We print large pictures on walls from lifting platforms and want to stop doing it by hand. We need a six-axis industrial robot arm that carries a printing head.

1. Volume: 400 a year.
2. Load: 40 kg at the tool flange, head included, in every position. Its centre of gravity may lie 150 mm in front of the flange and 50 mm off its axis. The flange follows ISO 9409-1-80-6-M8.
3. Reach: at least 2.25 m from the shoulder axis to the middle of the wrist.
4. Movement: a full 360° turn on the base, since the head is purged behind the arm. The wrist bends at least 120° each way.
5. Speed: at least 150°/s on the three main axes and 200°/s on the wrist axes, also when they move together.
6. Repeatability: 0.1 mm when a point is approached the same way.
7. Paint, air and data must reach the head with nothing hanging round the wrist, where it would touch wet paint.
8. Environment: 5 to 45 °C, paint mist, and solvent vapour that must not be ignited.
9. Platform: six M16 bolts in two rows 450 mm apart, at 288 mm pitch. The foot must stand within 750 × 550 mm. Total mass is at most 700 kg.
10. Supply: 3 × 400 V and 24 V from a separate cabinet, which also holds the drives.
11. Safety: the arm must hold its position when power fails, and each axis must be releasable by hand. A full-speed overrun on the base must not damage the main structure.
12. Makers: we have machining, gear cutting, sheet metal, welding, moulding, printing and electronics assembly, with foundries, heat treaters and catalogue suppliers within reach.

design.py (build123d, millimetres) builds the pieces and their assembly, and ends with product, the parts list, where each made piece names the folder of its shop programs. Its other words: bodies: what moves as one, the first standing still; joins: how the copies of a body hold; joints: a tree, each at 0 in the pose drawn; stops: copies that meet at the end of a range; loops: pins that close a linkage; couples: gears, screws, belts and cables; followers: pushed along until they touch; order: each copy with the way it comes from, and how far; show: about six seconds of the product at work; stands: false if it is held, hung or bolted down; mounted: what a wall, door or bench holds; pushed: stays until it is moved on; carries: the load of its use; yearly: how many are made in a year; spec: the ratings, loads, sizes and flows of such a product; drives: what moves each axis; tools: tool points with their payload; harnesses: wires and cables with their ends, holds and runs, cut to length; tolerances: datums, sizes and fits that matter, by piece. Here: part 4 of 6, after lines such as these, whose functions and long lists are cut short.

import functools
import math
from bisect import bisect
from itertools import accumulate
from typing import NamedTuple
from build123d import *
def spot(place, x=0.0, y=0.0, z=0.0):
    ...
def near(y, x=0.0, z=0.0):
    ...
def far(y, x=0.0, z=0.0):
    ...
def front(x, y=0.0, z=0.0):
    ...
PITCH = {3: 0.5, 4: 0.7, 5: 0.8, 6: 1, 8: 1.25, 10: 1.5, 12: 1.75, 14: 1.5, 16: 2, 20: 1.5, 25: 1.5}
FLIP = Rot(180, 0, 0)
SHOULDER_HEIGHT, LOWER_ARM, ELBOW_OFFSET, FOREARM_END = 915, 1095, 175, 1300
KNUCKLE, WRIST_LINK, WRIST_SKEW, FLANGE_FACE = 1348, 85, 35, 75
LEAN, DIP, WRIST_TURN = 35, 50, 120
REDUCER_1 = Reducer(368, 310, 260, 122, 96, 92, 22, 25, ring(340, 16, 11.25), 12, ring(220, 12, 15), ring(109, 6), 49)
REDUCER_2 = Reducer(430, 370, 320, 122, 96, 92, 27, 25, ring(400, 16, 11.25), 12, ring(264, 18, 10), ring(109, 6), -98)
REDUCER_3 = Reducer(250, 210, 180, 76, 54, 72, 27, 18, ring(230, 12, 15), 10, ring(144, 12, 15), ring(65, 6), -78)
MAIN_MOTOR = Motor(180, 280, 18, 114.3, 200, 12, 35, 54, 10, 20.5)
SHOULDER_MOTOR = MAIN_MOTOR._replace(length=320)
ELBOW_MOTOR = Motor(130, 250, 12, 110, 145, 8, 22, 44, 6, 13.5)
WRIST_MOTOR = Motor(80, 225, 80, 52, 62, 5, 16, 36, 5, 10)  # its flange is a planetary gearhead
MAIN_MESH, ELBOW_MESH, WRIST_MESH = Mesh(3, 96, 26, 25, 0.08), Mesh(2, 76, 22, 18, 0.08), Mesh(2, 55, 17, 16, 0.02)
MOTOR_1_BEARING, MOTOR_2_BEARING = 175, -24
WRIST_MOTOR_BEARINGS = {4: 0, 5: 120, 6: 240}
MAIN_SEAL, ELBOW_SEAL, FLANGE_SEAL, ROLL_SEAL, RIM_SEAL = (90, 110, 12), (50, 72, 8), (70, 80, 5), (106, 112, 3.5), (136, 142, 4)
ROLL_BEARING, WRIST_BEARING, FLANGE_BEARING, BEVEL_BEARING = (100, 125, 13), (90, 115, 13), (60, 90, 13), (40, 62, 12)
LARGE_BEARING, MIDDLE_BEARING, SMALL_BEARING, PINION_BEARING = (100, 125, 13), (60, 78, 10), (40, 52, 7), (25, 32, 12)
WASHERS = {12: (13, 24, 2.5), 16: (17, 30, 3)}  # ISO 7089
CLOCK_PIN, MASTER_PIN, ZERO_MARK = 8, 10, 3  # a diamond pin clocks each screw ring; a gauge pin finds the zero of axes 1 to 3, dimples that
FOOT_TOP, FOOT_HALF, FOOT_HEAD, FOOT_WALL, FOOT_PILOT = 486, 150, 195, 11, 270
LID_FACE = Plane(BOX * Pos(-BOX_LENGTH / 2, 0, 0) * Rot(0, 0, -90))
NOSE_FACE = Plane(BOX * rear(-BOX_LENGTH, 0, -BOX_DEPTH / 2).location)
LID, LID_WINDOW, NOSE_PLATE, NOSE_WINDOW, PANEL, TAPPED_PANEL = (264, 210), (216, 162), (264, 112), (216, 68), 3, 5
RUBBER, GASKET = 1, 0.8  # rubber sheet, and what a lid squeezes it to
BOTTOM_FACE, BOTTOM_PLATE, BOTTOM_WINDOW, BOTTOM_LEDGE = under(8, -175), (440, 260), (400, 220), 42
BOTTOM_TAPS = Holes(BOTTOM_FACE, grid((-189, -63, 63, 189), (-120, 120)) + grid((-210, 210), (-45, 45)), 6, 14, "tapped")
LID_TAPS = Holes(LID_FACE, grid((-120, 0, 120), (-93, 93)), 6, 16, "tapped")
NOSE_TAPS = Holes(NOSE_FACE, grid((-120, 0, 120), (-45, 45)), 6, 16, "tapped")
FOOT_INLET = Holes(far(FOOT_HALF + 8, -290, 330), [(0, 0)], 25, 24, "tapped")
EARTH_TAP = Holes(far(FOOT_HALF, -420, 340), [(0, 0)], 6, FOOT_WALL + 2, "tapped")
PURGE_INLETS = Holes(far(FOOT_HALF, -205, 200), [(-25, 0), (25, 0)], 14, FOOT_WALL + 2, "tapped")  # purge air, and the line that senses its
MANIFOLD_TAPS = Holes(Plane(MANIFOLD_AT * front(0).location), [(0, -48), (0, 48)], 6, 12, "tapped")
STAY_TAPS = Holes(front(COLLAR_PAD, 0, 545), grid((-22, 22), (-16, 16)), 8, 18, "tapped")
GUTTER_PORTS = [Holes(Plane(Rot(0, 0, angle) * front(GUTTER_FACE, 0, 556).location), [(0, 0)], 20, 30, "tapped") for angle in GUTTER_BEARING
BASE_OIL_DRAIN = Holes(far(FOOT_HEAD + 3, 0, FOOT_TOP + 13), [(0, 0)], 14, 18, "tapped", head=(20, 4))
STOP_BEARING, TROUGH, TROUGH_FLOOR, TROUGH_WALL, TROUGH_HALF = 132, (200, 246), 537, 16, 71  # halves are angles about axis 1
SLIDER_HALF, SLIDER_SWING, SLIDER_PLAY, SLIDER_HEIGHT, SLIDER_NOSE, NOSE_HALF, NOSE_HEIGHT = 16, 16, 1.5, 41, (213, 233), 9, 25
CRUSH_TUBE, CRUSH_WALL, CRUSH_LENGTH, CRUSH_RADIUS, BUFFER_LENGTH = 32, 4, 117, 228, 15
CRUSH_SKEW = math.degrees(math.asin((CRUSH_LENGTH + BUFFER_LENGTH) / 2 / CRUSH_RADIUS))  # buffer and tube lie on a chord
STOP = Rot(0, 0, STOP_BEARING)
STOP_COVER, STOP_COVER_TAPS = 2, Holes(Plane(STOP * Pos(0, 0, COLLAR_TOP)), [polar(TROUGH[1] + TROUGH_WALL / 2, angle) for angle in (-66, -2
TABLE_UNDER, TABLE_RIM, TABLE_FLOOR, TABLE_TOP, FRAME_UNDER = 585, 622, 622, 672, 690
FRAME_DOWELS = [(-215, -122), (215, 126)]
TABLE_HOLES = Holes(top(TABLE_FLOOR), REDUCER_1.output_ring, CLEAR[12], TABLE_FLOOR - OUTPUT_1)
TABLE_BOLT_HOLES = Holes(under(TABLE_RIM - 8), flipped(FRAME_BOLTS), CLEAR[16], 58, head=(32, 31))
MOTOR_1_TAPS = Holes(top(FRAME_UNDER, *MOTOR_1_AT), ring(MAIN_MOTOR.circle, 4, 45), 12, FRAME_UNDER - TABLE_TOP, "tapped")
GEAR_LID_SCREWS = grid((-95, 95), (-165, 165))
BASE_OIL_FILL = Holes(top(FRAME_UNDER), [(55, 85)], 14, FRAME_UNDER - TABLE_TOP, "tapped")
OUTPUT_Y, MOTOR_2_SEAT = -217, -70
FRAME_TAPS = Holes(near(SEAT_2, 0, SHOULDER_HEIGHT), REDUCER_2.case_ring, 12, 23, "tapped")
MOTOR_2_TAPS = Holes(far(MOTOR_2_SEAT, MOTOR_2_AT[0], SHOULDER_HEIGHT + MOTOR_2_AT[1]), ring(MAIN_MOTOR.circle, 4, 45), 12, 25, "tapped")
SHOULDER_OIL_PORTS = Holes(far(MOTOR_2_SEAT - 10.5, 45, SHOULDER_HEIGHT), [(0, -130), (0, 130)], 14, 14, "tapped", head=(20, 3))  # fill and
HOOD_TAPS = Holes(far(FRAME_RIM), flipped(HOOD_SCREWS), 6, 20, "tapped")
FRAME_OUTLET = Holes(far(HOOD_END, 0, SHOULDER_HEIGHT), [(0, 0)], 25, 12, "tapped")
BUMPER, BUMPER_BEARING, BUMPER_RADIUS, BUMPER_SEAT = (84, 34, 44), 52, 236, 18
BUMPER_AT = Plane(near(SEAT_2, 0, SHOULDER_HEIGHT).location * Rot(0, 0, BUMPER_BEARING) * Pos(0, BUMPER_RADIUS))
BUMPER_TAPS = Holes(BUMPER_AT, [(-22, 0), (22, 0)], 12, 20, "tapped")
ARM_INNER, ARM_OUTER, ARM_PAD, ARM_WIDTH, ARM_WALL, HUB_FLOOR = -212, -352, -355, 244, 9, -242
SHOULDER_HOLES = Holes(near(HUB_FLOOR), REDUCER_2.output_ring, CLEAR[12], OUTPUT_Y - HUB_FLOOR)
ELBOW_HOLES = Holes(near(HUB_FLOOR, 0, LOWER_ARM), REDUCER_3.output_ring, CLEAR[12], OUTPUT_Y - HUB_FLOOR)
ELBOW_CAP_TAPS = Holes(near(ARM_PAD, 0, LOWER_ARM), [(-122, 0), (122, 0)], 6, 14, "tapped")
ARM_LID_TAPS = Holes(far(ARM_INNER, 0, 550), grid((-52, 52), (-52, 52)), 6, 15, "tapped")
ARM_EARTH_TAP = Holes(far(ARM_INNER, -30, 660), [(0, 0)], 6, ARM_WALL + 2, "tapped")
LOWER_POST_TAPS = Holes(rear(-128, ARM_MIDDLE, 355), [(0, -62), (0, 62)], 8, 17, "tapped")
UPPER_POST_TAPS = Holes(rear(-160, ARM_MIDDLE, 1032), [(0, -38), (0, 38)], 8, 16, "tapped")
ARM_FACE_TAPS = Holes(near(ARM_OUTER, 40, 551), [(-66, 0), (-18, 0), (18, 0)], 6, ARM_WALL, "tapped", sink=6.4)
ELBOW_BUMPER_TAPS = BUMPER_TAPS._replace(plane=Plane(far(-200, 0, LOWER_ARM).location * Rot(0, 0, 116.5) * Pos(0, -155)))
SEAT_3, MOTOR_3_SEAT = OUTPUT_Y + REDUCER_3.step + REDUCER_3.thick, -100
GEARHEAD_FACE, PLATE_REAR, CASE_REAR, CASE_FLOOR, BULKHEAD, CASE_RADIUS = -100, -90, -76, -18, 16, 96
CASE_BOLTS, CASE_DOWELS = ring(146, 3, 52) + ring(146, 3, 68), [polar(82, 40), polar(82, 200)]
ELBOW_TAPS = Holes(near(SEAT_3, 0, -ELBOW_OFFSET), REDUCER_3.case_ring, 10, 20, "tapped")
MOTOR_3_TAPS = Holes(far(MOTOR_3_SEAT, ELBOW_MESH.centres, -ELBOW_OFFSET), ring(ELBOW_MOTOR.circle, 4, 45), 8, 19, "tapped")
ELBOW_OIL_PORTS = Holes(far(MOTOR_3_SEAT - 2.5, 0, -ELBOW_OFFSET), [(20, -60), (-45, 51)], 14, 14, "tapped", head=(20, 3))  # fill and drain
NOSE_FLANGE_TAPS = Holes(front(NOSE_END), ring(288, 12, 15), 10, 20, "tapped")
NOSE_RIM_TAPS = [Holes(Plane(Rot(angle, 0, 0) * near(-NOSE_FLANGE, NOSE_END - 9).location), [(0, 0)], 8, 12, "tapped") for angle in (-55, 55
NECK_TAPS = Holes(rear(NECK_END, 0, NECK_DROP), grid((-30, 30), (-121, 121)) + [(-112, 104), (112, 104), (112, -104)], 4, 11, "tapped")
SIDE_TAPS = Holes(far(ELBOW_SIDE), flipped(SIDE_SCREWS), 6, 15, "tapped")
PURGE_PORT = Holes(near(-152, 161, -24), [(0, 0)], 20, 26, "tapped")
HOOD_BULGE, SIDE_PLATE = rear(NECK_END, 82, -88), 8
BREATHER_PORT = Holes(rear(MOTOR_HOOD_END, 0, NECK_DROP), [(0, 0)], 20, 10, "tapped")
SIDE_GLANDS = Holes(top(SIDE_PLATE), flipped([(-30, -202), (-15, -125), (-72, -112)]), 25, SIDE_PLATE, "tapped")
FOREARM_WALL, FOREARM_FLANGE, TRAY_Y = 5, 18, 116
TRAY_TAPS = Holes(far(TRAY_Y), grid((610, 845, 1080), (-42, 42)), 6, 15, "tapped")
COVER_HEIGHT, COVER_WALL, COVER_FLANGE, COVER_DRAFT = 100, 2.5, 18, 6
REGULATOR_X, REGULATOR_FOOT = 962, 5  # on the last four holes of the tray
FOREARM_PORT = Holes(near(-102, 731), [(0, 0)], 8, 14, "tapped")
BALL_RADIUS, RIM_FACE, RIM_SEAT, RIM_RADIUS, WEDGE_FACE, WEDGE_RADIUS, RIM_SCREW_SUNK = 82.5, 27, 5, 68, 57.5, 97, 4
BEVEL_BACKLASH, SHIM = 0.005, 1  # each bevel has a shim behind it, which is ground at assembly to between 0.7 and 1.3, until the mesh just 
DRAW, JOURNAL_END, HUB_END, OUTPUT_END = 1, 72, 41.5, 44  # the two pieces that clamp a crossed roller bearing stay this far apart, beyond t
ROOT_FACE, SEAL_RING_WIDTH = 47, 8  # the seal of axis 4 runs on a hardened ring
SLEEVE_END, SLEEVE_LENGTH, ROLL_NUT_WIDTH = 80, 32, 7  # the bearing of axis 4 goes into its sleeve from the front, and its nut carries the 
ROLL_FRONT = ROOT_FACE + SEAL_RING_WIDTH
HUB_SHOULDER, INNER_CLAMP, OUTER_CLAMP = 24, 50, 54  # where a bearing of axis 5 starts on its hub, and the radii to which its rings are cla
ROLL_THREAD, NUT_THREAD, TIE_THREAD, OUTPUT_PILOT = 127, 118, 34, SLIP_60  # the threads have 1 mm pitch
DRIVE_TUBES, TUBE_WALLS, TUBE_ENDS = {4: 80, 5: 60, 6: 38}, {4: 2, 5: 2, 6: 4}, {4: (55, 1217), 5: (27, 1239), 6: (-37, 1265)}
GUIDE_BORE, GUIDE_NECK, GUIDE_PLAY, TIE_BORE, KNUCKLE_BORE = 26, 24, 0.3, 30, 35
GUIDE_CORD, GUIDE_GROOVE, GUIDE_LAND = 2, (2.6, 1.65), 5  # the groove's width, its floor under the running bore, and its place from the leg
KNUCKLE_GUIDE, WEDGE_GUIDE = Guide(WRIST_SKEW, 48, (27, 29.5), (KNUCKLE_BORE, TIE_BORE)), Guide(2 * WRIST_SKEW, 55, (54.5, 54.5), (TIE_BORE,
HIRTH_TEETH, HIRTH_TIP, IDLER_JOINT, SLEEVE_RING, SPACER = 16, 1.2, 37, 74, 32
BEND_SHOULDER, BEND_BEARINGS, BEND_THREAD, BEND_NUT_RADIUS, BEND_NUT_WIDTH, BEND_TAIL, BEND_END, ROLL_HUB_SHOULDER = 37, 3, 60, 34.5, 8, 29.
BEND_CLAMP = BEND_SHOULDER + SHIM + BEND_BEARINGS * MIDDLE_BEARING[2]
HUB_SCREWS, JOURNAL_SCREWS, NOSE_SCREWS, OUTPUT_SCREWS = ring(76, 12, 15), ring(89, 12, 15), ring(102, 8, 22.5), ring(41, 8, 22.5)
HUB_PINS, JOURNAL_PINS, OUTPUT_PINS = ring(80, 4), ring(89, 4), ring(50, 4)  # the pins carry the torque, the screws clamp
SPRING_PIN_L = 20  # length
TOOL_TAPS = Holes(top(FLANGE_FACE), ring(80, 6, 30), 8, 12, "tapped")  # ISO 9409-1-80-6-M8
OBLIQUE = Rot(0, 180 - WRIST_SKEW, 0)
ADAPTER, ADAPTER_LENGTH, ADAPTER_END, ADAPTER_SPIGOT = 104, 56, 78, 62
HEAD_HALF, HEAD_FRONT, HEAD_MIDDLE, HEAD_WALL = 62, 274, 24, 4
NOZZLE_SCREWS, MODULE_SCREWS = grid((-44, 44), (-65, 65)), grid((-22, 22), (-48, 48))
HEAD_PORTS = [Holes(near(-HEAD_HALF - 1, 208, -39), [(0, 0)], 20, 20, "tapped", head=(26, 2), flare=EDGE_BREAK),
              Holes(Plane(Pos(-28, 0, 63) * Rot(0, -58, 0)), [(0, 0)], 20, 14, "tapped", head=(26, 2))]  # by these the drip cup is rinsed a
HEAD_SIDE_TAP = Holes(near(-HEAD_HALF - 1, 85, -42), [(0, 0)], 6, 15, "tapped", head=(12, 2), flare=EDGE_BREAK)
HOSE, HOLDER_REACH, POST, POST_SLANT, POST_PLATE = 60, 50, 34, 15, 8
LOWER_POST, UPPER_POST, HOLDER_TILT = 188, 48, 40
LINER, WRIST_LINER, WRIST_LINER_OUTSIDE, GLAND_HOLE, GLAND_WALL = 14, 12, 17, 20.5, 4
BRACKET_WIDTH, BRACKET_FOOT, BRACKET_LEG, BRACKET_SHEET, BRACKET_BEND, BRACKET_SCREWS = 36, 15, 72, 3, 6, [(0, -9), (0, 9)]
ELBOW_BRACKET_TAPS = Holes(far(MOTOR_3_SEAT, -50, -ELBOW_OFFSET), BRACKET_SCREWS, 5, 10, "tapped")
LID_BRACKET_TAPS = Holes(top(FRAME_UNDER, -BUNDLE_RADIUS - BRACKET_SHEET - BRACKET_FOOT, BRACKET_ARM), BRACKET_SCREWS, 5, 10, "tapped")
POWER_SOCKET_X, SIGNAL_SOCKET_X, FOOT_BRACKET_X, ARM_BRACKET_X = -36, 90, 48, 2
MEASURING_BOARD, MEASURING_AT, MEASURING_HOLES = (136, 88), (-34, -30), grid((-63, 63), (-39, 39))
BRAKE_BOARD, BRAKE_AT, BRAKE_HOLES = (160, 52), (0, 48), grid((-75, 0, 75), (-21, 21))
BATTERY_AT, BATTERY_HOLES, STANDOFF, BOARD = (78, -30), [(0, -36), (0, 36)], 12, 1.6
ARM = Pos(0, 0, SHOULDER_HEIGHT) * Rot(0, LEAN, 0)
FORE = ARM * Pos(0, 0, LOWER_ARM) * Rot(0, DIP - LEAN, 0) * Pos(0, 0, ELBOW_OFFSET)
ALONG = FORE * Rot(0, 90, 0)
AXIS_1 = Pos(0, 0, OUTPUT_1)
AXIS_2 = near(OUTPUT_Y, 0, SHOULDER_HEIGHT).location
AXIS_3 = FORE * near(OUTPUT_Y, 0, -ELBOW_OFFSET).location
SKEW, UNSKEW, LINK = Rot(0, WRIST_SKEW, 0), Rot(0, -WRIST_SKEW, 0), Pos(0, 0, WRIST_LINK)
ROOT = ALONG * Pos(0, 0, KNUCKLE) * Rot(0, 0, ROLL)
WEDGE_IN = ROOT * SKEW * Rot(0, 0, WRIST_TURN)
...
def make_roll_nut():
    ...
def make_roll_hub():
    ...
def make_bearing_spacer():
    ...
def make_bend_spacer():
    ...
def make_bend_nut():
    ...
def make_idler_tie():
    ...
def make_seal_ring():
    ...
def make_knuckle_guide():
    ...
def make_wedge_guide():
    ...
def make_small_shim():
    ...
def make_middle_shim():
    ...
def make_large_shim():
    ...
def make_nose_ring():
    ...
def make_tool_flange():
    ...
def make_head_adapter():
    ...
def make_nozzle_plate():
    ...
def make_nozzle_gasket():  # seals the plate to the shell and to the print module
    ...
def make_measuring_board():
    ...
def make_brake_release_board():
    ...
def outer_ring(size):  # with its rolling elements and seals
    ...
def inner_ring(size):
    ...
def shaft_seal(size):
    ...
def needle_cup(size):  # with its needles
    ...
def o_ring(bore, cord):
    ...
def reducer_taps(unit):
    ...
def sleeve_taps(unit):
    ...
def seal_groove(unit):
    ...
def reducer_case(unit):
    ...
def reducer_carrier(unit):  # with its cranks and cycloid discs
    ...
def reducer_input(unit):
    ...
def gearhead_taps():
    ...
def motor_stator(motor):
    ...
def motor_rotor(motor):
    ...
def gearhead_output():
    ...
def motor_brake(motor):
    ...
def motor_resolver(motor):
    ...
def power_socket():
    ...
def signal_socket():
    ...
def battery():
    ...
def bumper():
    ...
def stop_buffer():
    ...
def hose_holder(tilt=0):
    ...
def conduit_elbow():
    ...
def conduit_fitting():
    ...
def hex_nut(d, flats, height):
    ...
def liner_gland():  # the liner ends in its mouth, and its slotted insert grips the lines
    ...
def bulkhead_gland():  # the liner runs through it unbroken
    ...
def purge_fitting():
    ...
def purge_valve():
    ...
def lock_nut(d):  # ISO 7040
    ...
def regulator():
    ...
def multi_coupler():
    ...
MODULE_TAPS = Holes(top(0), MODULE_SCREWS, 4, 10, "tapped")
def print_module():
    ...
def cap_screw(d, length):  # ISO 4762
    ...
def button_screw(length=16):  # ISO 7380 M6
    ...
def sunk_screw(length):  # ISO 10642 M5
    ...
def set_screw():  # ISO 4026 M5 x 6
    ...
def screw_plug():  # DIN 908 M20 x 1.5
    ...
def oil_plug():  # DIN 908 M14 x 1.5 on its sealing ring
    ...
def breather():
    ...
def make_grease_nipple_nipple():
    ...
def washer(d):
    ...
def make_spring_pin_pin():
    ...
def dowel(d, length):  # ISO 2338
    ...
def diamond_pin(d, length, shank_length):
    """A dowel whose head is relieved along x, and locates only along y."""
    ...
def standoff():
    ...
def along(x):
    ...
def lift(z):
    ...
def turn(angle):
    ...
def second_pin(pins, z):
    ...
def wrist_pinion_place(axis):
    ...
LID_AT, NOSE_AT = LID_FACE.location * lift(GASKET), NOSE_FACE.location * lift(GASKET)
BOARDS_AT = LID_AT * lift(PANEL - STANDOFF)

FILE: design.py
ARM_LID_AT, CAP_AT = ARM * ARM_LID_TAPS.plane.location, ARM * near(ARM_PAD).location
TRAY_AT, NOZZLE_AT = FORE * far(TRAY_Y).location, HEAD * front(HEAD_FRONT + GASKET, 0, HEAD_MIDDLE).location
MAIN_MOTORS = [MOTOR_1_TAPS.plane.location, MOTOR_2_TAPS.plane.location * turn(90)]
MAIN_ROTORS = [MOTOR_1_TAPS.plane.location * turn(MAIN_MESH.pinion_turn(MOTOR_1_BEARING)), MOTOR_2_TAPS.plane.location * turn(MAIN_MESH.pinion_turn(-MOTOR_2_BEARING))]
MOTOR_3, ROTOR_3 = (FORE * MOTOR_3_TAPS.plane.location * turn(angle) for angle in (90, ELBOW_MESH.pinion_turn(0)))
WHEELS = [AXIS_1 * lift(REDUCER_1.wheel_at - 3), AXIS_2 * lift(REDUCER_2.wheel_at + 3) * FLIP, AXIS_3 * lift(REDUCER_3.wheel_at + 3) * FLIP]
WRIST_MOTORS = [ALONG * turn(bearing) * Pos(WRIST_MESH.centres, 0, GEARHEAD_FACE) * turn(180 * (axis == 6)) * FLIP for axis, bearing in WRIST_MOTOR_BEARINGS.items()]
WRIST_PINIONS = [wrist_pinion_place(axis) for axis in WRIST_MOTOR_BEARINGS]
BACK = along(KNUCKLE) * FLIP  # from the first knuckle back up the forearm
HUBS = [WEDGE_IN, WEDGE_OUT * FLIP]
RIMS = [ROOT * SKEW * LINK * FLIP, TIP * UNSKEW * lift(-WRIST_LINK)]
IDLERS = [WEDGE_IN * turn(SPIN - WRIST_TURN), WEDGE_OUT * turn(SPIN - WRIST_TURN) * FLIP]
LARGE_AT = [along(-4), along(9)]
MIDDLE_AT = [along(-36), along(-26 + SPACER)]
BEND_AT = [BACK * lift(BEND_SHOULDER + SHIM + k * MIDDLE_BEARING[2]) for k in range(BEND_BEARINGS)]
SMALL_AT, IDLER_AT = [along(-83), along(-54), BACK * lift(62)], [hub * lift(s) for hub in HUBS for s in (21, 41)]
STUBS = {axis: [along(start) * FLIP, along(end) * turn(TUBE_TURN[axis])] for axis, (start, end) in TUBE_ENDS.items()}
SPRING_PINS = [place * Pos(x, y, (SPRING_PIN_L + DRAW) / 2) * turn(math.degrees(math.atan2(y, x)))  # each slot lies in the line of the load
               for place, points in ((ROOT * FLIP * lift(JOURNAL_END), JOURNAL_PINS), *((hub * lift(HUB_END), HUB_PINS) for hub in HUBS), (FLANGE * lift(OUTPUT_END), OUTPUT_PINS)) for x, y in points]
GUIDES = [(ROOT * FLIP, KNUCKLE_GUIDE), (TIP, KNUCKLE_GUIDE), (WEDGE * wedge_faces(0)[1].location, WEDGE_GUIDE)]
GUIDE_RINGS = {size: [place * leg * lift(length - GUIDE_LAND) for place, guide in GUIDES for leg, length, bore in guide.legs() if bore == size] for size in (KNUCKLE_BORE, TIE_BORE)}
CLOCK_PINS = [link * seat.places(-seat.depth)[0] for link, seats in ((Pos(), (FOOT_PIN, COLLAR_PIN, TABLE_PIN, FRAME_PIN)), (ARM, ARM_PINS), (FORE, (ELBOW_PIN, NOSE_PIN))) for seat in seats]
SLIDER_AT, GUARD_AT = STOP * lift(TROUGH_FLOOR), LID_AT * Pos(*BRAKE_AT, PANEL)
CRUSH_TUBES = [SLIDER_AT * turn(side * (SLIDER_HALF + SLIDER_SWING)) * Pos(CRUSH_RADIUS, 0, CRUSH_TUBE / 2) * turn(side * (90 + CRUSH_SKEW)) * Rot(0, 90, 0) * lift(BUFFER_LENGTH) for side in (-1, 1)]
BRACKETS = [NOSE_AT * Pos(FOOT_BRACKET_X, 0, 0) * FLIP, LID_BRACKET_TAPS.plane.location, ARM_LID_AT * Pos(ARM_BRACKET_X, 0, 0) * FLIP, FORE * ELBOW_BRACKET_TAPS.plane.location]
POSTS = [ARM * taps.plane.location * lift(POST_PLATE) * Rot(POST_SLANT, 0, 0) for taps in (LOWER_POST_TAPS, UPPER_POST_TAPS)]
STAY_AT = Pos(STAY_TAPS.plane.offset(POST_PLATE).origin)
STAY_POST_AT = STAY_AT * Pos(STAY_END[0] + STAY_POST / 2, 0, STAY_END[1] + 30)
HOLDERS = [STAY_POST_AT * STAY_POST_TAP.plane.location * turn(-105), POSTS[0] * lift(LOWER_POST) * turn(-76), POSTS[1] * lift(UPPER_POST)]
FITTINGS = [FOOT_INLET.plane.location * turn(-52), FRAME_OUTLET.plane.location, *(FORE * SIDE_TAPS.plane.location * place for place in SIDE_GLANDS.places()), TRAY_AT * lift(PANEL) * COVER_GLANDS[0].plane.location]
LINER_GLANDS = [(TRAY_AT * lift(PANEL) * COVER_GLANDS[1].plane.location, COVER_WALL), (FLANGE * lift(FLANGE_FACE + ADAPTER_END - GLAND_WALL) * FLIP, GLAND_WALL)]
REGULATOR_AT, MODULE_AT = TRAY_AT * Pos(REGULATOR_X, 0, PANEL), NOZZLE_AT * lift(-GASKET)
SCREW_PLUGS = [*(port.plane.location for port in GUTTER_PORTS), *(HEAD * port.places(-port.head[1])[0] for port in HEAD_PORTS)]
EARTH_STUDS = [EARTH_TAP.plane.location, ARM * ARM_EARTH_TAP.plane.location]
EARTH_NUTS = [stud * lift(-wall) * FLIP for stud, wall in zip(EARTH_STUDS, (FOOT_WALL, ARM_WALL))]
OIL_PLUGS = [*BASE_OIL_FILL.places(), *(link * place for link, ports in ((Pos(), BASE_OIL_DRAIN), (Pos(), SHOULDER_OIL_PORTS), (FORE, ELBOW_OIL_PORTS)) for place in ports.places(-ports.head[1]))]

if __name__ == "__main__":
    main_wheel, main_pinion = make_main_wheel(), make_main_pinion()
    rim_gear, bearing_nut, knuckle_idler, middle_idler = make_rim_gear(), make_bearing_nut(), make_knuckle_idler_bevel(), make_middle_idler_bevel()
    holder, fitting, plug, filler, grub, post_nut = hose_holder(), conduit_fitting(), screw_plug(), oil_plug(), set_screw(), standoff()
    outer_stub, middle_stub, inner_stub, motor_flange, idler_tie = make_outer_spline_stub(), make_middle_spline_stub(), make_inner_spline_stub(), make_motor_flange(), make_idler_tie()
    small_shim, middle_shim, large_shim, torque_pin, clock_pin = make_small_shim(), make_middle_shim(), make_large_shim(), make_spring_pin_pin(), diamond_pin(CLOCK_PIN, 2 * CLOCK_PIN, CLOCK_PIN)
    assembly = Compound(children=[
        Pos() * make_foot(),  # Foot-1
        Pos() * make_collar(),  # Collar-1
        *[place * clock_pin for place in CLOCK_PINS],  # Clocking pin
        SLIDER_AT * lift(0.2) * make_stop_slider(),  # Stop slider-1
        *[place * make_crush_tube() for place in CRUSH_TUBES],  # Crush tube
        *[place * stop_buffer() for place in CRUSH_TUBES],  # Stop buffer
        STOP_COVER_TAPS.plane.location * make_stop_cover(),  # Stop cover-1
        *[place * cap_screw(5, 12) for place in STOP_COVER_TAPS.places(STOP_COVER)],  # Stop cover screw
        BOTTOM_FACE.location * make_bottom_plate_gasket(),  # Bottom plate gasket-1
        BOTTOM_FACE.location * lift(GASKET) * make_bottom_plate(),  # Bottom plate-1
        *[place * button_screw(12) for place in BOTTOM_TAPS.places(GASKET + PANEL)],  # Bottom plate screw
        *[place * cap_screw(6, 25) for place in EARTH_STUDS],  # Earth stud
        *[place * hex_nut(6, 10, 5.2) for place in EARTH_NUTS],  # Earth nut
        *[place * lift(6.2) * lock_nut(6) for place in EARTH_NUTS],  # Earth lock nut
        LID_FACE.location * make_foot_lid_gasket(),  # Foot lid gasket-1
        LID_AT * make_foot_lid(),  # Foot lid-1
        *[place * button_screw() for place in LID_TAPS.places(GASKET + PANEL)],  # Foot lid screw
        LID_AT * Pos(*BRAKE_AT, -RUBBER) * make_button_membrane(),  # Button membrane-1
        GUARD_AT * make_button_guard(),  # Button guard-1
        *[GUARD_AT * Pos(x, y, PANEL) * cap_screw(3, 8) for x, y in GUARD_SCREWS],  # Button guard screw
        *[LID_AT * Pos(x, y, PANEL) * FLIP * post_nut for x, y in BOARD_POSTS],  # Standoff
        BOARDS_AT * Pos(*MEASURING_AT) * FLIP * make_measuring_board(),  # Measuring board-1
        BOARDS_AT * Pos(*BRAKE_AT) * FLIP * make_brake_release_board(),  # Brake release board-1
        BOARDS_AT * Pos(*BATTERY_AT) * FLIP * battery(),  # Backup battery-1
        *[BOARDS_AT * Pos(x, y, -BOARD) * FLIP * cap_screw(3, 6) for x, y in BOARD_POSTS],  # Board screw
        NOSE_FACE.location * make_connector_plate_gasket(),  # Connector plate gasket-1
        NOSE_AT * make_connector_plate(),  # Connector plate-1
        *[place * button_screw() for place in NOSE_TAPS.places(GASKET + TAPPED_PANEL)],  # Connector plate screw
        NOSE_AT * Pos(POWER_SOCKET_X, 0, TAPPED_PANEL) * power_socket(),  # Power socket-1
        *[NOSE_AT * place * cap_screw(4, 10) for place in CONNECTOR_PLATE_TAPS[0].places(4)],  # Socket screw
        NOSE_AT * Pos(SIGNAL_SOCKET_X, 0, TAPPED_PANEL) * signal_socket(),  # Signal socket-1
        BRACKETS[0] * make_foot_harness_bracket(),  # Foot harness bracket-1
        BRACKETS[1] * make_axis_harness_bracket(),  # Axis harness bracket-1
        BRACKETS[2] * make_harness_bracket(),  # Harness bracket-1
        BRACKETS[3] * make_elbow_harness_bracket(),  # Elbow harness bracket-1
        *[place * Pos(x, y, BRACKET_SHEET) * cap_screw(5, 8) for place in BRACKETS for x, y in BRACKET_SCREWS],  # Bracket screw
        *[place * plug for place in SCREW_PLUGS],  # Screw plug
        *[place * purge_fitting() for place in PURGE_INLETS.places()],  # Purge fitting
        FORE * PURGE_PORT.plane.location * purge_valve(),  # Purge valve-1
        *[place * filler for place in OIL_PLUGS],  # Oil plug

        AXIS_1 * reducer_case(REDUCER_1),  # Base reducer case-1
        AXIS_1 * reducer_carrier(REDUCER_1),  # Base reducer carrier-1
        AXIS_1 * reducer_input(REDUCER_1),  # Base reducer input-1
        AXIS_1 * lift(seal_groove(REDUCER_1)) * o_ring(REDUCER_1.body - 5, 3),  # Base reducer O-ring-1
        *[AXIS_1 * Pos(x, y, -REDUCER_1.step) * cap_screw(12, 100) for x, y in REDUCER_1.case_ring],  # Base case screw
        *[link * place * washer(12) for link, holes in ((Pos(), TABLE_HOLES), (ARM, SHOULDER_HOLES), (ARM, ELBOW_HOLES)) for place in holes.places()],  # Output washer
        *[place * cap_screw(12, 50) for place in TABLE_HOLES.places(WASHERS[12][2])],  # Turntable screw
        Pos() * make_turntable(),  # Turntable-1
        Pos() * make_gear_lid(),  # Gear lid-1
        *[Pos(x, y, FRAME_UNDER - 9) * cap_screw(8, 25) for x, y in GEAR_LID_SCREWS],  # Gear lid screw
        Pos(*FRAME_DOWELS[0], TABLE_TOP - 16) * dowel(10, 45),  # Frame dowel-1
        second_pin(FRAME_DOWELS, TABLE_TOP - 16) * diamond_pin(10, 45, 16),  # Frame diamond pin-1
        lift(FRAME_UNDER) * make_base_cable_tube(),  # Base cable tube-1
        *[place * shaft_seal(MAIN_SEAL) for place in (lift(FOOT_TOP - 4), AXIS_2 * lift(MAIN_SEAL[2]) * FLIP)],  # Main shaft seal
        *[place * main_wheel for place in WHEELS[:2]],  # Main wheel
        *[place * main_pinion for place in MAIN_ROTORS],  # Main pinion
        MAIN_MOTORS[0] * motor_stator(MAIN_MOTOR),  # Main motor stator-1
        MAIN_ROTORS[0] * motor_rotor(MAIN_MOTOR),  # Main motor rotor-1
        MAIN_MOTORS[0] * motor_brake(MAIN_MOTOR),  # Main motor brake-1
        MAIN_MOTORS[0] * motor_resolver(MAIN_MOTOR),  # Main motor resolver-1
        MAIN_MOTORS[1] * motor_stator(SHOULDER_MOTOR),  # Shoulder motor stator-1
        MAIN_ROTORS[1] * motor_rotor(SHOULDER_MOTOR),  # Shoulder motor rotor-1
        MAIN_MOTORS[1] * motor_brake(SHOULDER_MOTOR),  # Shoulder motor brake-1
        MAIN_MOTORS[1] * motor_resolver(SHOULDER_MOTOR),  # Shoulder motor resolver-1
        *[place * cap_screw(12, 35) for taps in (MOTOR_1_TAPS, MOTOR_2_TAPS) for place in taps.places(MAIN_MOTOR.flange)],  # Main motor screw
        *[wheel * place * cap_screw(6, 20) for wheel, unit in zip(WHEELS, (REDUCER_1, REDUCER_2, REDUCER_3)) for place in centre_wheel_holes(unit).places()],  # Wheel screw
        *[place * set_screw_tap(motor).places(0.5)[0] * grub for place, motor in zip((*MAIN_ROTORS, ROTOR_3), (MAIN_MOTOR, MAIN_MOTOR, ELBOW_MOTOR))],  # Pinion set screw

        Pos() * make_frame(),  # Frame-1
        *[place * washer(16) for place in TABLE_BOLT_HOLES.places(-TABLE_BOLT_HOLES.head[1])],  # Frame washer
        *[place * cap_screw(16, 70) for place in TABLE_BOLT_HOLES.places(WASHERS[16][2] - TABLE_BOLT_HOLES.head[1])],  # Frame screw
        Pos() * make_frame_hood(),  # Frame hood-1
        *[place * button_screw() for place in HOOD_TAPS.places(6)],  # Frame hood screw
        BUMPER_AT.location * bumper(),  # Shoulder bumper-1
        ARM * ELBOW_BUMPER_TAPS.plane.location * bumper(),  # Elbow bumper-1
        *[link * place * cap_screw(12, 35) for link, taps in ((Pos(), BUMPER_TAPS), (ARM, ELBOW_BUMPER_TAPS)) for place in taps.places(BUMPER_SEAT)],  # Bumper screw
        AXIS_2 * reducer_case(REDUCER_2),  # Shoulder reducer case-1
        AXIS_2 * turn(-LEAN) * reducer_carrier(REDUCER_2),  # Shoulder reducer carrier-1
        AXIS_2 * reducer_input(REDUCER_2),  # Shoulder reducer input-1
        AXIS_2 * lift(seal_groove(REDUCER_2)) * o_ring(REDUCER_2.body - 5, 3),  # Shoulder reducer O-ring-1
        *[place * cap_screw(12, 45) for place in FRAME_TAPS.places(REDUCER_2.thick)],  # Shoulder case screw
        far(MOTOR_2_SEAT, 0, SHOULDER_HEIGHT).location * make_shoulder_cable_tube(),  # Shoulder cable tube-1

        ARM * make_lower_arm(),  # Lower arm-1
        *[ARM * place * cap_screw(12, 45) for place in SHOULDER_HOLES.places(WASHERS[12][2])],  # Shoulder output screw
        *[ARM * place * cap_screw(12, 45) for place in ELBOW_HOLES.places(WASHERS[12][2])],  # Elbow output screw
        *[ARM * place * button_screw(10) for place in ARM_FACE_TAPS.places()],  # Arm face screw
        CAP_AT * make_shoulder_cap_gasket(),  # Shoulder cap gasket-1
        CAP_AT * lift(GASKET) * make_shoulder_cap(),  # Shoulder cap-1

        *[CAP_AT * place * sunk_screw(16) for place in SHOULDER_CAP_HOLES.places(GASKET)],  # Shoulder cap screw
        ARM * ELBOW_CAP_TAPS.plane.location * make_elbow_cap(),  # Elbow cap-1
        *[ARM * place * cap_screw(6, 25) for place in ELBOW_CAP_TAPS.places(14)],  # Elbow cap screw
        ARM_LID_AT * make_arm_lid(),  # Arm lid-1
        *[ARM * place * button_screw() for place in ARM_LID_TAPS.places(TAPPED_PANEL)],  # Arm lid screw

        AXIS_3 * reducer_case(REDUCER_3),  # Elbow reducer case-1
        AXIS_3 * turn(DIP - LEAN) * reducer_carrier(REDUCER_3),  # Elbow reducer carrier-1
        AXIS_3 * reducer_input(REDUCER_3),  # Elbow reducer input-1
        AXIS_3 * lift(seal_groove(REDUCER_3)) * o_ring(REDUCER_3.body - 5, 3),  # Elbow reducer O-ring-1
        *[FORE * place * cap_screw(10, 35) for place in ELBOW_TAPS.places(REDUCER_3.thick)],  # Elbow case screw
        AXIS_3 * lift(ELBOW_SEAL[2]) * FLIP * shaft_seal(ELBOW_SEAL),  # Elbow shaft seal-1
        FORE * far(MOTOR_3_SEAT, 0, -ELBOW_OFFSET).location * make_elbow_cable_tube(),  # Elbow cable tube-1
        WHEELS[2] * make_elbow_wheel(),  # Elbow wheel-1
        ROTOR_3 * make_elbow_pinion(),  # Elbow pinion-1
        MOTOR_3 * motor_stator(ELBOW_MOTOR),  # Elbow motor stator-1
        ROTOR_3 * motor_rotor(ELBOW_MOTOR),  # Elbow motor rotor-1
        MOTOR_3 * motor_brake(ELBOW_MOTOR),  # Elbow motor brake-1
        MOTOR_3 * motor_resolver(ELBOW_MOTOR),  # Elbow motor resolver-1
        *[FORE * place * cap_screw(8, 25) for place in MOTOR_3_TAPS.places(ELBOW_MOTOR.flange)],  # Elbow motor screw
        FORE * make_elbow_housing(),  # Elbow housing-1
        FORE * SIDE_TAPS.plane.location * make_elbow_side_plate(),  # Elbow side plate-1
        *[FORE * place * button_screw(20) for place in SIDE_TAPS.places(SIDE_PLATE)],  # Side plate screw
        FORE * make_motor_hood(),  # Motor hood-1
        *[FORE * place * cap_screw(4, 16) for place in NECK_TAPS.places(7)],  # Motor hood screw
        FORE * BREATHER_PORT.plane.location * breather(),  # Breather-1

        ALONG * make_gear_case(),  # Gear case-1
        ALONG * make_motor_plate(),  # Motor plate-1
        ALONG * Pos(*CASE_DOWELS[0], CASE_REAR - 10) * dowel(6, 20),  # Gear case dowel-1
        ALONG * second_pin(CASE_DOWELS, CASE_REAR + 10) * FLIP * diamond_pin(6, 20, 10),  # Gear case diamond pin-1
        *[ALONG * Pos(x, y, PLATE_REAR) * FLIP * cap_screw(8, 120) for x, y in CASE_BOLTS],  # Gear case screw
        *[ALONG * place * motor_flange for place in MOTOR_FLANGES],  # Motor flange
        *[ALONG * place * cap_screw(6, 20) for place in MOTOR_FLANGE_TAPS.places(PLATE_REAR - GEARHEAD_FACE)],  # Motor flange screw
        *[place * motor_stator(WRIST_MOTOR) for place in WRIST_MOTORS],  # Wrist motor stator
        *[place * motor_rotor(WRIST_MOTOR) for place in WRIST_MOTORS],  # Wrist motor rotor
        *[place * motor_brake(WRIST_MOTOR) for place in WRIST_MOTORS],  # Wrist motor brake
        *[place * motor_resolver(WRIST_MOTOR) for place in WRIST_MOTORS],  # Wrist motor resolver
        *[place * lift(GEARHEAD_FACE) * FLIP * gearhead_output() for place in WRIST_PINIONS],  # Gearhead output
        *[ALONG * flange * place * cap_screw(5, 12) for flange in MOTOR_FLANGES for place in GEARHEAD_HOLES.places(-GEARHEAD_HOLES.head[1])],  # Gearhead screw
        *[place * WRIST_SET_SCREW.places(0.5)[0] * grub for place in WRIST_PINIONS],  # Wrist set screw
        WRIST_PINIONS[0] * make_roll_pinion(),  # Roll pinion-1
        WRIST_PINIONS[1] * make_bend_pinion(),  # Bend pinion-1
        WRIST_PINIONS[2] * make_spin_pinion(),  # Spin pinion-1
        ALONG * make_roll_wheel(),  # Roll wheel-1
        ALONG * make_bend_wheel(),  # Bend wheel-1
        ALONG * make_spin_wheel(),  # Spin wheel-1
        ALONG * make_outer_drive_tube(),  # Outer drive tube-1
        ALONG * make_middle_drive_tube(),  # Middle drive tube-1
        ALONG * make_inner_drive_tube(),  # Inner drive tube-1
        *[place * outer_stub for place in STUBS[4]],  # Outer spline stub
        *[place * middle_stub for place in STUBS[5]],  # Middle spline stub
        *[place * inner_stub for place in STUBS[6]],  # Inner spline stub
        *[place * lift(CASE_FLOOR) * needle_cup(PINION_BEARING) for place in WRIST_PINIONS],  # Pinion needle bearing
        *[place * outer_ring(LARGE_BEARING) for place in LARGE_AT],  # Large bearing outer ring
        *[place * inner_ring(LARGE_BEARING) for place in LARGE_AT],  # Large bearing inner ring
        *[place * outer_ring(MIDDLE_BEARING) for place in MIDDLE_AT],  # Middle bearing outer ring
        *[place * inner_ring(MIDDLE_BEARING) for place in MIDDLE_AT],  # Middle bearing inner ring
        *[place * outer_ring(MIDDLE_BEARING) for place in BEND_AT],  # Bend bearing outer ring
        *[place * inner_ring(MIDDLE_BEARING) for place in BEND_AT],  # Bend bearing inner ring
        *[place * outer_ring(SMALL_BEARING) for place in SMALL_AT],  # Small bearing outer ring
        *[place * inner_ring(SMALL_BEARING) for place in SMALL_AT],  # Small bearing inner ring
        BACK * lift(21) * outer_ring(BEVEL_BEARING),  # Driver bearing outer ring-1
        BACK * lift(21) * inner_ring(BEVEL_BEARING),  # Driver bearing inner ring-1
        *[place * outer_ring(BEVEL_BEARING) for place in IDLER_AT],  # Idler bearing outer ring
        *[place * inner_ring(BEVEL_BEARING) for place in IDLER_AT],  # Idler bearing inner ring

        FORE * make_forearm(),  # Forearm-1
        *[FORE * place * cap_screw(10, 35) for place in NOSE_FLANGE_TAPS.places(FOREARM_FLANGE)],  # Forearm screw
        *[FORE * port.plane.location * cap_screw(8, 10) for port in (FOREARM_PORT, *NOSE_RIM_TAPS)],  # Blanking screw
        TRAY_AT * make_process_tray(),  # Process tray-1
        *[FORE * place * button_screw() for place in TRAY_TAPS.places(PANEL)[:2]],  # Tray screw
        REGULATOR_AT * regulator(),  # Paint regulator-1
        *[FORE * place * cap_screw(6, 20) for place in TRAY_TAPS.places(PANEL + REGULATOR_FOOT)[2:]],  # Regulator screw
        TRAY_AT * lift(PANEL) * make_process_cover(),  # Process cover-1
        *[TRAY_AT * place * cap_screw(5, 12) for place in COVER_HOLES.places(PANEL)],  # Process cover screw
        *[TRAY_AT * Pos(x, y) * FLIP * lock_nut(5) for x, y in COVER_HOLES.points],  # Process cover nut

        BACK * lift(SLEEVE_END) * FLIP * make_wrist_sleeve(),  # Wrist sleeve-1
        *[FORE * plane.location * sunk_screw(16) for plane in radial(SLEEVE_SCREWS, 74.6)],  # Sleeve screw
        BACK * lift(ROLL_FRONT) * outer_ring(ROLL_BEARING),  # Roll bearing outer ring-1
        BACK * lift(ROLL_FRONT) * inner_ring(ROLL_BEARING),  # Roll bearing inner ring-1
        BACK * lift(ROLL_FRONT) * FLIP * make_roll_nut(),  # Roll nut-1
        *[hub * lift(HUB_SHOULDER) * outer_ring(WRIST_BEARING) for hub in HUBS],  # Wrist bearing outer ring
        *[hub * lift(HUB_SHOULDER) * inner_ring(WRIST_BEARING) for hub in HUBS],  # Wrist bearing inner ring
        *[rim * lift(WRIST_LINK - HUB_SHOULDER) * bearing_nut for rim in RIMS],  # Bearing nut
        ROOT * FLIP * make_root_segment(),  # Root segment-1
        ROOT * FLIP * lift(ROOT_FACE) * make_seal_ring(),  # Seal ring-1
        ROOT * FLIP * make_roll_hub(),  # Roll hub-1
        *[ROOT * FLIP * place * cap_screw(4, 35) for place in ROLL_HUB_HOLES.places()],  # Roll hub screw
        MIDDLE_AT[0] * lift(MIDDLE_BEARING[2]) * make_bearing_spacer(),  # Bearing spacer-1
        BACK * lift(BEND_CLAMP) * make_bend_spacer(),  # Bend spacer-1
        ROOT * turn(WRIST_TURN) * FLIP * lift(BEND_CLAMP + BEND_NUT_WIDTH) * FLIP * make_bend_nut(),  # Bend nut-1
        *[place * small_shim for place in (BACK * lift(20), *(hub * lift(s) for hub in HUBS for s in (20, 53)))],  # Small shim
        *[place * middle_shim for place in (BACK * lift(BEND_SHOULDER), TIP * lift(40))],  # Middle shim
        *[hub * lift(HUB_SHOULDER + WRIST_BEARING[2]) * large_shim for hub in HUBS],  # Large shim
        *[place * torque_pin for place in SPRING_PINS],  # Spring pin
        BACK * lift(48) * shaft_seal(ROLL_SEAL),  # Roll shaft seal-1
        *[hub * lift(29) * shaft_seal(RIM_SEAL) for hub in HUBS],  # Rim shaft seal
        ROOT * turn(WRIST_TURN) * FLIP * make_bend_driver_bevel(),  # Bend driver bevel-1
        ROOT * turn(SPIN) * FLIP * make_spin_driver_bevel(),  # Spin driver bevel-1
        *[place * rim_gear for place in RIMS],  # Rim gear
        *[segment * plane.location * sunk_screw(16) for segment in (ROOT * FLIP, TIP) for plane in radial(OBLIQUE, BALL_RADIUS - RIM_SCREW_SUNK - 0.3, 10)],  # Rim screw
        WEDGE * make_wedge(),  # Wedge-1
        WEDGE * GREASE_PORT.plane.location * make_grease_nipple_nipple(),  # Grease nipple-1
        HUBS[0] * make_bend_hub_bevel(),  # Bend hub bevel-1
        HUBS[1] * make_plain_hub(),  # Plain hub-1
        *[hub * Pos(x, y, 21) * FLIP * cap_screw(4, 30) for hub in HUBS for x, y in HUB_SCREWS],  # Hub screw
        *[place * knuckle_idler for place in IDLERS],  # Knuckle idler bevel
        *[place * LINK * FLIP * middle_idler for place in IDLERS],  # Middle idler bevel
        *[place * idler_tie for place in IDLERS],  # Idler tie
        *[place * make_knuckle_guide() for place, _ in GUIDES[:2]],  # Knuckle guide
        GUIDES[2][0] * make_wedge_guide(),  # Wedge guide-1
        *[place * o_ring(KNUCKLE_BORE - 2 * GUIDE_CORD, GUIDE_CORD) for place in GUIDE_RINGS[KNUCKLE_BORE]],  # Knuckle O-ring
        *[place * o_ring(TIE_BORE - 2 * GUIDE_CORD, GUIDE_CORD) for place in GUIDE_RINGS[TIE_BORE]],  # Tie O-ring
        TIP * make_tip_segment(),  # Tip segment-1
        TIP * lift(41) * outer_ring(FLANGE_BEARING),  # Flange bearing outer ring-1
        TIP * lift(41) * inner_ring(FLANGE_BEARING),  # Flange bearing inner ring-1
        TIP * make_nose_ring(),  # Nose ring-1
        *[TIP * place * cap_screw(4, 16) for place in NOSE_RING_HOLES.places(-NOSE_RING_HOLES.head[1])],  # Nose ring screw
        TIP * lift(61) * FLIP * shaft_seal(FLANGE_SEAL),  # Flange shaft seal-1
        FLANGE * make_output_bevel(),  # Output bevel-1
        FLANGE * make_tool_flange(),  # Tool flange-1
        *[FLANGE * Pos(x, y, 60) * cap_screw(4, 25) for x, y in OUTPUT_SCREWS],  # Flange screw

        FLANGE * Pos(*TOOL_PIN[0], FLANGE_FACE - 8) * diamond_pin(8, 16, 8),  # Tool diamond pin-1
        FLANGE * lift(FLANGE_FACE) * make_head_adapter(),  # Head adapter-1
        *[FLANGE * place * cap_screw(8, 25) for place in TOOL_TAPS.places(14)],  # Adapter screw
        HEAD * make_head_shell(),  # Head shell-1
        *[HEAD * HEAD_NECK * plane.offset(38).location * button_screw() for plane in HEAD_SCREWS],  # Head screw
        *[place * liner_gland() for place, _ in LINER_GLANDS],  # Liner gland
        *[place * lift(-wall) * FLIP * hex_nut(20, 24, 5) for place, wall in LINER_GLANDS],  # Liner gland nut
        HEAD * HEAD_SIDE_TAP.places(-HEAD_SIDE_TAP.head[1])[0] * button_screw(10),  # Head side screw-1
        NOZZLE_AT * lift(-GASKET) * make_nozzle_gasket(),  # Nozzle gasket-1
        NOZZLE_AT * make_nozzle_plate(),  # Nozzle plate-1
        *[NOZZLE_AT * Pos(x, y, PANEL) * cap_screw(4, 12) for x, y in NOZZLE_SCREWS],  # Nozzle plate screw
        MODULE_AT * print_module(),  # Print module-1
        *[NOZZLE_AT * place * cap_screw(4, 12) for place in MODULE_TAPS.places(PANEL)],  # Print module screw

        MANIFOLD_TAPS.plane.location * multi_coupler(),  # Multi coupler-1
        *[place * button_screw() for place in MANIFOLD_TAPS.places(6)],  # Coupler screw
        STAY_TAPS.plane.location * make_stay_plate(),  # Stay plate-1
        STAY_AT * make_stay_rod(),  # Stay rod-1
        STAY_POST_AT * make_stay_post(),  # Stay post-1
        *[place * cap_screw(8, 20) for place in STAY_TAPS.places(POST_PLATE)],  # Stay screw
        ARM * LOWER_POST_TAPS.plane.location * make_lower_post_plate(),  # Lower post plate-1
        ARM * UPPER_POST_TAPS.plane.location * make_upper_post_plate(),  # Upper post plate-1
        POSTS[0] * make_lower_post(),  # Lower post-1
        POSTS[1] * make_upper_post(),  # Upper post-1
        *[ARM * place * cap_screw(8, 20) for taps in (LOWER_POST_TAPS, UPPER_POST_TAPS) for place in taps.places(POST_PLATE)],  # Post screw
        *[place * holder for place in HOLDERS[:2]],  # Hose holder
        HOLDERS[2] * hose_holder(HOLDER_TILT),  # Angled hose holder-1
        *[FITTINGS[k] * conduit_elbow() for k in (0, 2, 3)],  # Conduit elbow
        *[FITTINGS[k] * fitting for k in (1, 5)],  # Conduit fitting
        FITTINGS[4] * bulkhead_gland(),  # Bulkhead gland-1
        FITTINGS[5] * lift(-COVER_WALL) * FLIP * hex_nut(25, 30, 6),  # Gland nut-1
    ])


def each(name, last, first=1):
    return [f"{name}-{k}" for k in range(first, last + 1)]


def one(*names):
    return [f"{name}-1" for name in names]


def rings(name, k):
    return [f"{name} bearing outer ring-{k}", f"{name} bearing inner ring-{k}"]


def motor_case(name, k):
    return [f"{name} motor {part}-{k}" for part in ("stator", "brake", "resolver")]


def made(material, finish, *names):
    return {name: {"folder": name.lower().replace(" ", "_"), "material": material, "finish": finish} for name in names}


def standard(size, *names):
    return {name: {"bought": size} for name in names}


def bought(what, material, finish, grams, *threads):
    return {"bought": what, "material": material, "finish": finish, "grams": grams, **({"threads": list(threads)} if threads else {})}


def thread(male, d, start, end, pitch=None):
    return {"male": male, "d": d, "pitch": pitch or PITCH[d], "from": [0, 0, start], "to": [0, 0, end]}


def tapped(taps):
    return [{"male": False, "d": taps.d, "pitch": PITCH[taps.d], "from": spot(place), "to": spot(place, z=-taps.depth)} for place in taps.places()]


def bearing_pieces(name, what, grams):
    return {f"{name} bearing {part} ring": bought(what, "bearing steel", "ground steel", round(grams * share)) for part, share in (("outer", 0.6), ("inner", 0.4))}


def reducer_pieces(name, unit, what, kg):
    return {f"{name} reducer case": bought(what, "steel", "steel", 440 * kg), f"{name} reducer carrier": bought(what, "steel", "steel", 500 * kg, *tapped(reducer_taps(unit))),
            f"{name} reducer input": bought(what, "steel", "ground steel", 60 * kg, *tapped(sleeve_taps(unit))), f"{name} reducer O-ring": {"bought": f"ORING {unit.body - 5}x3"}}


def motor_pieces(name, what, kg, *threads):
    return {f"{name} motor stator": bought(what, "steel", "black paint", round(655 * kg), *threads), f"{name} motor rotor": bought(what, "steel", "ground steel", round(280 * kg)),
            f"{name} motor brake": bought(what, "steel", "zinc steel", round(45 * kg)), f"{name} motor resolver": bought(what, "steel", "copper", round(20 * kg))}


WHITE, BLACK, GEAR_STEEL = "#e6e6e2 paint", "#1c1d20 paint", "case-hardening steel 16MnCr5"
GEAR_MOTOR = "AC servo motor 400 V 750 W 2.4 N m 2.6 A, top speed 6000 rpm, with resolver, PTC thermistor, 24 V brake 3.2 N m and planetary gearbox 25:1"
PIECES = {
    **made("cast iron", WHITE, "Foot"),
    **made("aluminium A356", WHITE, "Collar", "Turntable", "Frame", "Frame hood", "Lower arm", "Elbow cap", "Elbow housing", "Motor hood", "Forearm"),
    **made("aluminium A356", BLACK, "Root segment", "Wedge", "Tip segment"),
    **made("aluminium 6061-T6", WHITE, "Gear lid"),
    **made("aluminium 6061-T6", "aluminium", "Gear case", "Motor plate", "Head adapter", "Bearing spacer"),
    **made("aluminium 6061-T6", BLACK, "Nose ring"),
    **made("aluminium 5052-H32", WHITE, "Shoulder cap", "Process tray"),
    **made("aluminium 5052-H32", BLACK, "Elbow side plate", "Nozzle plate"),
    **made("steel DC01", WHITE, "Foot lid", "Connector plate", "Arm lid", "Bottom plate"),
    **made("structural steel S355", "zinc steel", "Harness bracket", "Foot harness bracket", "Axis harness bracket"),
    **made("mild steel S235", BLACK, "Stay plate", "Stay post", "Lower post plate", "Upper post plate", "Lower post", "Upper post"),
    **made("structural steel S355", BLACK, "Stay rod"),
    **made("alloy steel 42CrMo4", "steel", "Outer drive tube", "Middle drive tube", "Inner drive tube"),
    **made(GEAR_STEEL, "steel", "Main wheel", "Main pinion", "Elbow wheel", "Elbow pinion", "Roll wheel", "Bend wheel", "Spin wheel", "Roll pinion", "Bend pinion", "Spin pinion",
           "Bend hub bevel", "Knuckle idler bevel", "Middle idler bevel", "Output bevel", "Rim gear"),
    **made("alloy steel 42CrMo4", "steel", "Bend driver bevel", "Spin driver bevel"),
    **made("alloy steel 42CrMo4", "blackened steel", "Wrist sleeve", "Bearing nut", "Roll hub", "Plain hub"),
    **made("alloy steel 42CrMo4", "nickel", "Tool flange"),
    **made("aluminium 6061-T6", "aluminium", "Base cable tube", "Shoulder cable tube", "Elbow cable tube"),
    **made("rubber NBR", "black rubber", "Foot lid gasket", "Connector plate gasket", "Shoulder cap gasket", "Bottom plate gasket"),
    **made("silicone", "clear", "Button membrane"),
    **made("ABS", WHITE, "Process cover"),
    **made("aluminium A356", "#e2d8cb paint", "Head shell"),
    **made("FR4", "green", "Measuring board", "Brake release board"),
    **made("alloy steel 42CrMo4", "steel", "Outer spline stub", "Middle spline stub", "Inner spline stub"),
    **made("alloy steel 42CrMo4", "blackened steel", "Idler tie"),
    **made("spring steel", "ground steel", "Small shim", "Middle shim", "Large shim"),
    **made("aluminium 6061-T6", "aluminium", "Motor flange"),
    **made("structural steel S355", "zinc steel", "Elbow harness bracket"),
    **made("steel DC01", WHITE, "Button guard", "Stop cover"),
    **made("ductile iron", "phosphated steel", "Stop slider"),
    **made("aluminium 6063-T6", "aluminium", "Crush tube"),
    **made("stainless steel 420", "ground steel", "Seal ring"),
    **made("PA12", "white plastic", "Knuckle guide", "Wedge guide"),
    **made("rubber FKM", "black rubber", "Nozzle gasket"),
    **made("alloy steel 42CrMo4", "blackened steel", "Roll nut", "Bend nut"),
    **made("aluminium 6061-T6", "aluminium", "Bend spacer"),
    **reducer_pieces("Base", REDUCER_1, "hollow cycloidal reducer 36:1, 1960 N m, with main bearings for 8800 N m", 46),
    **reducer_pieces("Shoulder", REDUCER_2, "hollow cycloidal reducer 36:1, 3400 N m, with main bearings for 20000 N m", 68),
    **reducer_pieces("Elbow", REDUCER_3, "hollow cycloidal reducer 40:1, 1200 N m, with main bearings for 3400 N m", 18),
    **motor_pieces("Main", "AC servo motor 400 V 6.3 kW at 3000 rpm, 32 N m and 18 A at stall, top speed 4200 rpm, with resolver, PTC thermistor and 24 V brake 45 N m", 27),
    **motor_pieces("Shoulder", "AC servo motor 400 V 7.9 kW at 3000 rpm, 42 N m and 23.5 A at stall, top speed 4200 rpm, with resolver, PTC thermistor and 24 V brake 45 N m", 33),
    **motor_pieces("Elbow", "AC servo motor 400 V 3.3 kW at 3000 rpm, 13.5 N m and 9.2 A at stall, top speed 4500 rpm, with resolver, PTC thermistor and 24 V brake 16 N m", 13),
    **motor_pieces("Wrist", GEAR_MOTOR, 4.6, *tapped(gearhead_taps())),
    "Gearhead output": bought(GEAR_MOTOR, "steel", "ground steel", 140),
    **bearing_pieces("Roll", "crossed roller bearing SX011820, 100 x 125 x 13, 19 kN dynamic, 40 kN static", 440),
    **bearing_pieces("Wrist", "crossed roller bearing SX011818, 90 x 115 x 13, 18 kN dynamic, 36 kN static", 400),
    **bearing_pieces("Flange", "cross roller bearing RB 6013, 60-90-13, 14.3 kN", 300),
    **bearing_pieces("Large", "thin section bearing 100 x 125 x 13, radial, 18.3 kN", 310),
    **bearing_pieces("Middle", "thin section bearing 60 x 78 x 10, radial, 11.4 kN", 105),
    **bearing_pieces("Bend", "angular contact ball bearing 71812, 25 degrees, 60 x 78 x 10, 12.7 kN dynamic, 13.4 kN static, matched for light preload", 100),
    **bearing_pieces("Small", "thin section bearing 40 x 52 x 7, radial, 3.4 kN", 33),
    **bearing_pieces("Driver", "deep groove ball bearing 61908, 40 x 62 x 12, 13.8 kN", 120),
    **bearing_pieces("Idler", "angular contact ball bearing 71908, 25 degrees, 40 x 62 x 12, 11.7 kN", 110),
    "Pinion needle bearing": bought("drawn cup needle roller bearing HK 2512, 25 x 32 x 12, 11 kN", "bearing steel", "steel", 21),
    "Roll shaft seal": bought("slim rotary lip seal 106-112-3.5 FKM", "rubber FKM", "black rubber", 7),
    "Rim shaft seal": bought("slim rotary lip seal 136-142-4 FKM", "rubber FKM", "black rubber", 10),
    "Grease nipple": bought("grease nipple M6, DIN 71412 A, straight", "zinc steel", "zinc steel", 3.1, thread(True, 6, -5.5, 0)),
    "Breather": bought("pressure equalising vent M20 x 1.5 with membrane", "PA6", "black plastic", 6, thread(True, 20, 0, -9)),
    "Spring pin": bought("slotted spring pin ISO 8752 5 x 20, heavy duty, 17.54 kN", "spring steel", "oiled spring steel", 1.82),
    "Stop buffer": bought("polyurethane buffer 32 x 15 on a steel plate with plug 24", "polyurethane", "black rubber", 55),
    "Main shaft seal": bought("oil seal DIN 3760 A 90-110-12 NBR", "rubber NBR", "black rubber", 55),
    "Elbow shaft seal": bought("oil seal DIN 3760 A 50-72-8 NBR", "rubber NBR", "black rubber", 25),
    "Flange shaft seal": bought("oil seal 70-80-5 NBR", "rubber NBR", "black rubber", 10),
    "Power socket": bought("heavy-duty bulkhead socket, size 24B, 500 V, 6 poles of 40 A, 36 poles of 16 A and earth", "aluminium", "grey paint", 320),
    "Signal socket": bought("M23 flange socket, 12 poles", "brass", "nickel", 65),
    "Backup battery": bought("lithium primary pack 3.6 V 5.2 Ah with protection, for the turn counters", "plastic", "blue plastic", 50),
    "Screw plug": bought("screw plug DIN 908 M20 x 1.5 with seal", "steel", "blackened steel", 45, thread(True, 20, 0, -14)),
    "Oil plug": bought("screw plug DIN 908 M14 x 1.5 with sealing ring", "steel", "zinc steel", 20, thread(True, 14, 0, -10.5)),
    "Frame diamond pin": bought("diamond dowel pin 10 r6 x 45, hardened and ground", "steel", "ground steel", 22),
    "Gear case diamond pin": bought("diamond dowel pin 6 r6 x 20, hardened and ground", "steel", "ground steel", 4),
    **dict.fromkeys(("Tool diamond pin", "Clocking pin"), bought("diamond dowel pin 8 r6 x 16, hardened and ground", "steel", "ground steel", 5)),
    **dict.fromkeys(("Shoulder bumper", "Elbow bumper"), bought("polyurethane bump stop 84 x 34 x 44 with a steel core", "polyurethane", "black rubber", 260)),
    "Hose holder": bought("hinged conduit holder NW 45 with M8 stud", "PA6", "black plastic", 140, thread(True, 8, 0, -12)),
    "Angled hose holder": bought("hinged conduit holder NW 45, 40 degrees, with M8 stud", "PA6", "black plastic", 140, thread(True, 8, 0, -12)),
    "Conduit fitting": bought("conduit gland NW 45, M25 x 1.5, with strain relief", "PA6", "black plastic", 110, thread(True, 25, 0, -12)),
    "Conduit elbow": bought("conduit gland NW 45, 45 degrees, M25 x 1.5", "PA6", "black plastic", 130, thread(True, 25, 0, -12)),
    "Gland nut": bought("gland lock nut M25 x 1.5", "brass", "nickel", 14, thread(False, 25, 0, 6)),
    "Liner gland": bought("conduit gland NW 12, M20 x 1.5, with a slotted strain-relief insert for three lines", "PA6", "black plastic", 16, thread(True, 20, 0, -11)),
    "Liner gland nut": bought("gland lock nut M20 x 1.5", "brass", "nickel", 8, thread(False, 20, 0, 5)),
    "Bulkhead gland": bought("cable gland M25 x 1.5, IP68, clamping 13 to 18", "PA6", "black plastic", 18, thread(True, 25, 0, -9)),
    "Purge fitting": bought("push-in fitting M14 x 1.5 for tube 10, with sealing ring", "brass", "nickel", 28, thread(True, 14, 0, -9)),
    "Purge valve": bought("purge relief valve M20 x 1.5 with spark arrestor, opens at 10 mbar", "brass", "brass", 70, thread(True, 20, 0, -12)),
    "Paint regulator": bought("paint pressure regulator with air pilot and pressure sensor, 6 bar, 24 V 4 W", "aluminium", "aluminium", 1500),
    "Multi coupler": bought("multi-coupler, inlet for paint, air and the 24 V supply: two hoses 6 x 4 and one M12 plug, with conduit socket NW 45", "aluminium", "black plastic", 700),
    "Print module": bought("valve-jet print module, 8 nozzles, 24 V 20 W", "stainless steel", "stainless steel", 1600, *tapped(MODULE_TAPS)),
    **standard("ISO4762 M16x70", "Frame screw"),
    **standard("ISO4762 M12x100", "Base case screw"),
    **standard("ISO4762 M12x50", "Turntable screw"),
    **standard("ISO7089 M16", "Frame washer"),
    **standard("ISO7089 M12", "Output washer"),
    **standard("ISO4762 M12x45", "Shoulder case screw", "Shoulder output screw", "Elbow output screw"),
    **standard("ISO4762 M12x35", "Main motor screw", "Bumper screw"),
    **standard("ISO4762 M10x35", "Elbow case screw", "Forearm screw"),
    **standard("ISO4762 M8x120", "Gear case screw"),
    **standard("ISO4762 M8x25", "Gear lid screw", "Elbow motor screw", "Adapter screw"),
    **standard("ISO4762 M8x20", "Stay screw", "Post screw"),
    **standard("ISO4762 M8x10", "Blanking screw"),
    **standard("ISO4762 M6x25", "Elbow cap screw", "Earth stud"),
    **standard("ISO4032 M6", "Earth nut"),
    **standard("ISO7040 M6", "Earth lock nut"),
    **standard("ISO4762 M6x20", "Wheel screw", "Regulator screw", "Motor flange screw"),
    **standard("ISO4762 M5x12", "Process cover screw", "Gearhead screw", "Stop cover screw"),
    **standard("ISO7040 M5", "Process cover nut"),
    **standard("ISO4762 M5x8", "Bracket screw"),
    **standard("ISO4762 M4x35", "Roll hub screw"),
    **standard("ISO4762 M4x30", "Hub screw"),
    **standard("ISO4762 M4x25", "Flange screw"),
    **standard("ISO4762 M4x16", "Motor hood screw", "Nose ring screw"),
    **standard("ISO4762 M4x12", "Print module screw", "Nozzle plate screw"),
    **standard("ISO4762 M4x10", "Socket screw"),
    **standard("ISO4762 M3x8", "Button guard screw"),
    **standard("ISO4762 M3x6", "Board screw"),
    **standard("ISO7380 M6x16", "Foot lid screw", "Connector plate screw", "Frame hood screw", "Arm lid screw", "Tray screw", "Head screw", "Coupler screw"),
    **standard("ISO7380 M6x20", "Side plate screw"),
    **standard("ISO7380 M6x12", "Bottom plate screw"),
    **standard("ISO7380 M6x10", "Arm face screw", "Head side screw"),
    **standard("ISO10642 M5x16", "Shoulder cap screw", "Sleeve screw", "Rim screw"),
    **standard("ISO4026 M5x6", "Pinion set screw", "Wrist set screw"),
    **standard("ISO2338 10x45", "Frame dowel"),
    **standard("ISO2338 6x20", "Gear case dowel"),
    **standard("STANDOFF M3x12", "Standoff"),
    **standard("ORING 31x2", "Knuckle O-ring"),
    **standard("ORING 26x2", "Tie O-ring"),
}

for name, male, start, length in (("Idler tie", True, IDLER_JOINT - 2, 14), ("Middle idler bevel", False, IDLER_END - 14, 14)):
    PIECES[name]["threads"] = [thread(male, TIE_THREAD, start, start + length, 1)]
for name, male, start in (("Bearing nut", True, 0), ("Rim gear", False, 60)):
    PIECES[name]["threads"] = [thread(male, NUT_THREAD, start, start + 8, 1)]
for name, male, start, end in (("Roll nut", True, 0, ROLL_NUT_WIDTH), ("Wrist sleeve", False, SLEEVE_THREAD, SLEEVE_LENGTH)):
    PIECES[name]["threads"] = [thread(male, ROLL_THREAD, start, end, 1)]
for name, male, start in (("Bend driver bevel", True, BEND_RELIEF[2]), ("Bend nut", False, 0)):
    PIECES[name]["threads"] = [thread(male, BEND_THREAD, start, start + BEND_NUT_WIDTH, 1)]

BODIES = {
    "base": ["Foot-1"],

    "frame": [*one("Turntable", "Base reducer carrier", "Gear lid", "Base cable tube", "Frame", "Frame hood", "Shoulder bumper", "Shoulder reducer case", "Shoulder reducer O-ring", "Shoulder cable tube"),
              *motor_case("Main", 1), *motor_case("Shoulder", 1), *each("Turntable screw", 12), *each("Gear lid screw", 4), *one("Frame dowel", "Frame diamond pin"), *each("Main motor screw", 8),
              *each("Frame screw", 4), *each("Frame hood screw", 9), *each("Bumper screw", 2), *each("Shoulder case screw", 16), "Axis harness bracket-1", *each("Bracket screw", 4, 3), "Conduit fitting-1",
              "Oil plug-1", *each("Oil plug", 4, 3), *each("Clocking pin", 4, 3), *each("Output washer", 12), *each("Frame washer", 4)],
    "stop slider": ["Stop slider-1"],
    "base wheel": ["Main wheel-1", "Base reducer input-1", *each("Wheel screw", 6)],
    "base rotor": ["Main motor rotor-1", "Main pinion-1", "Pinion set screw-1"],
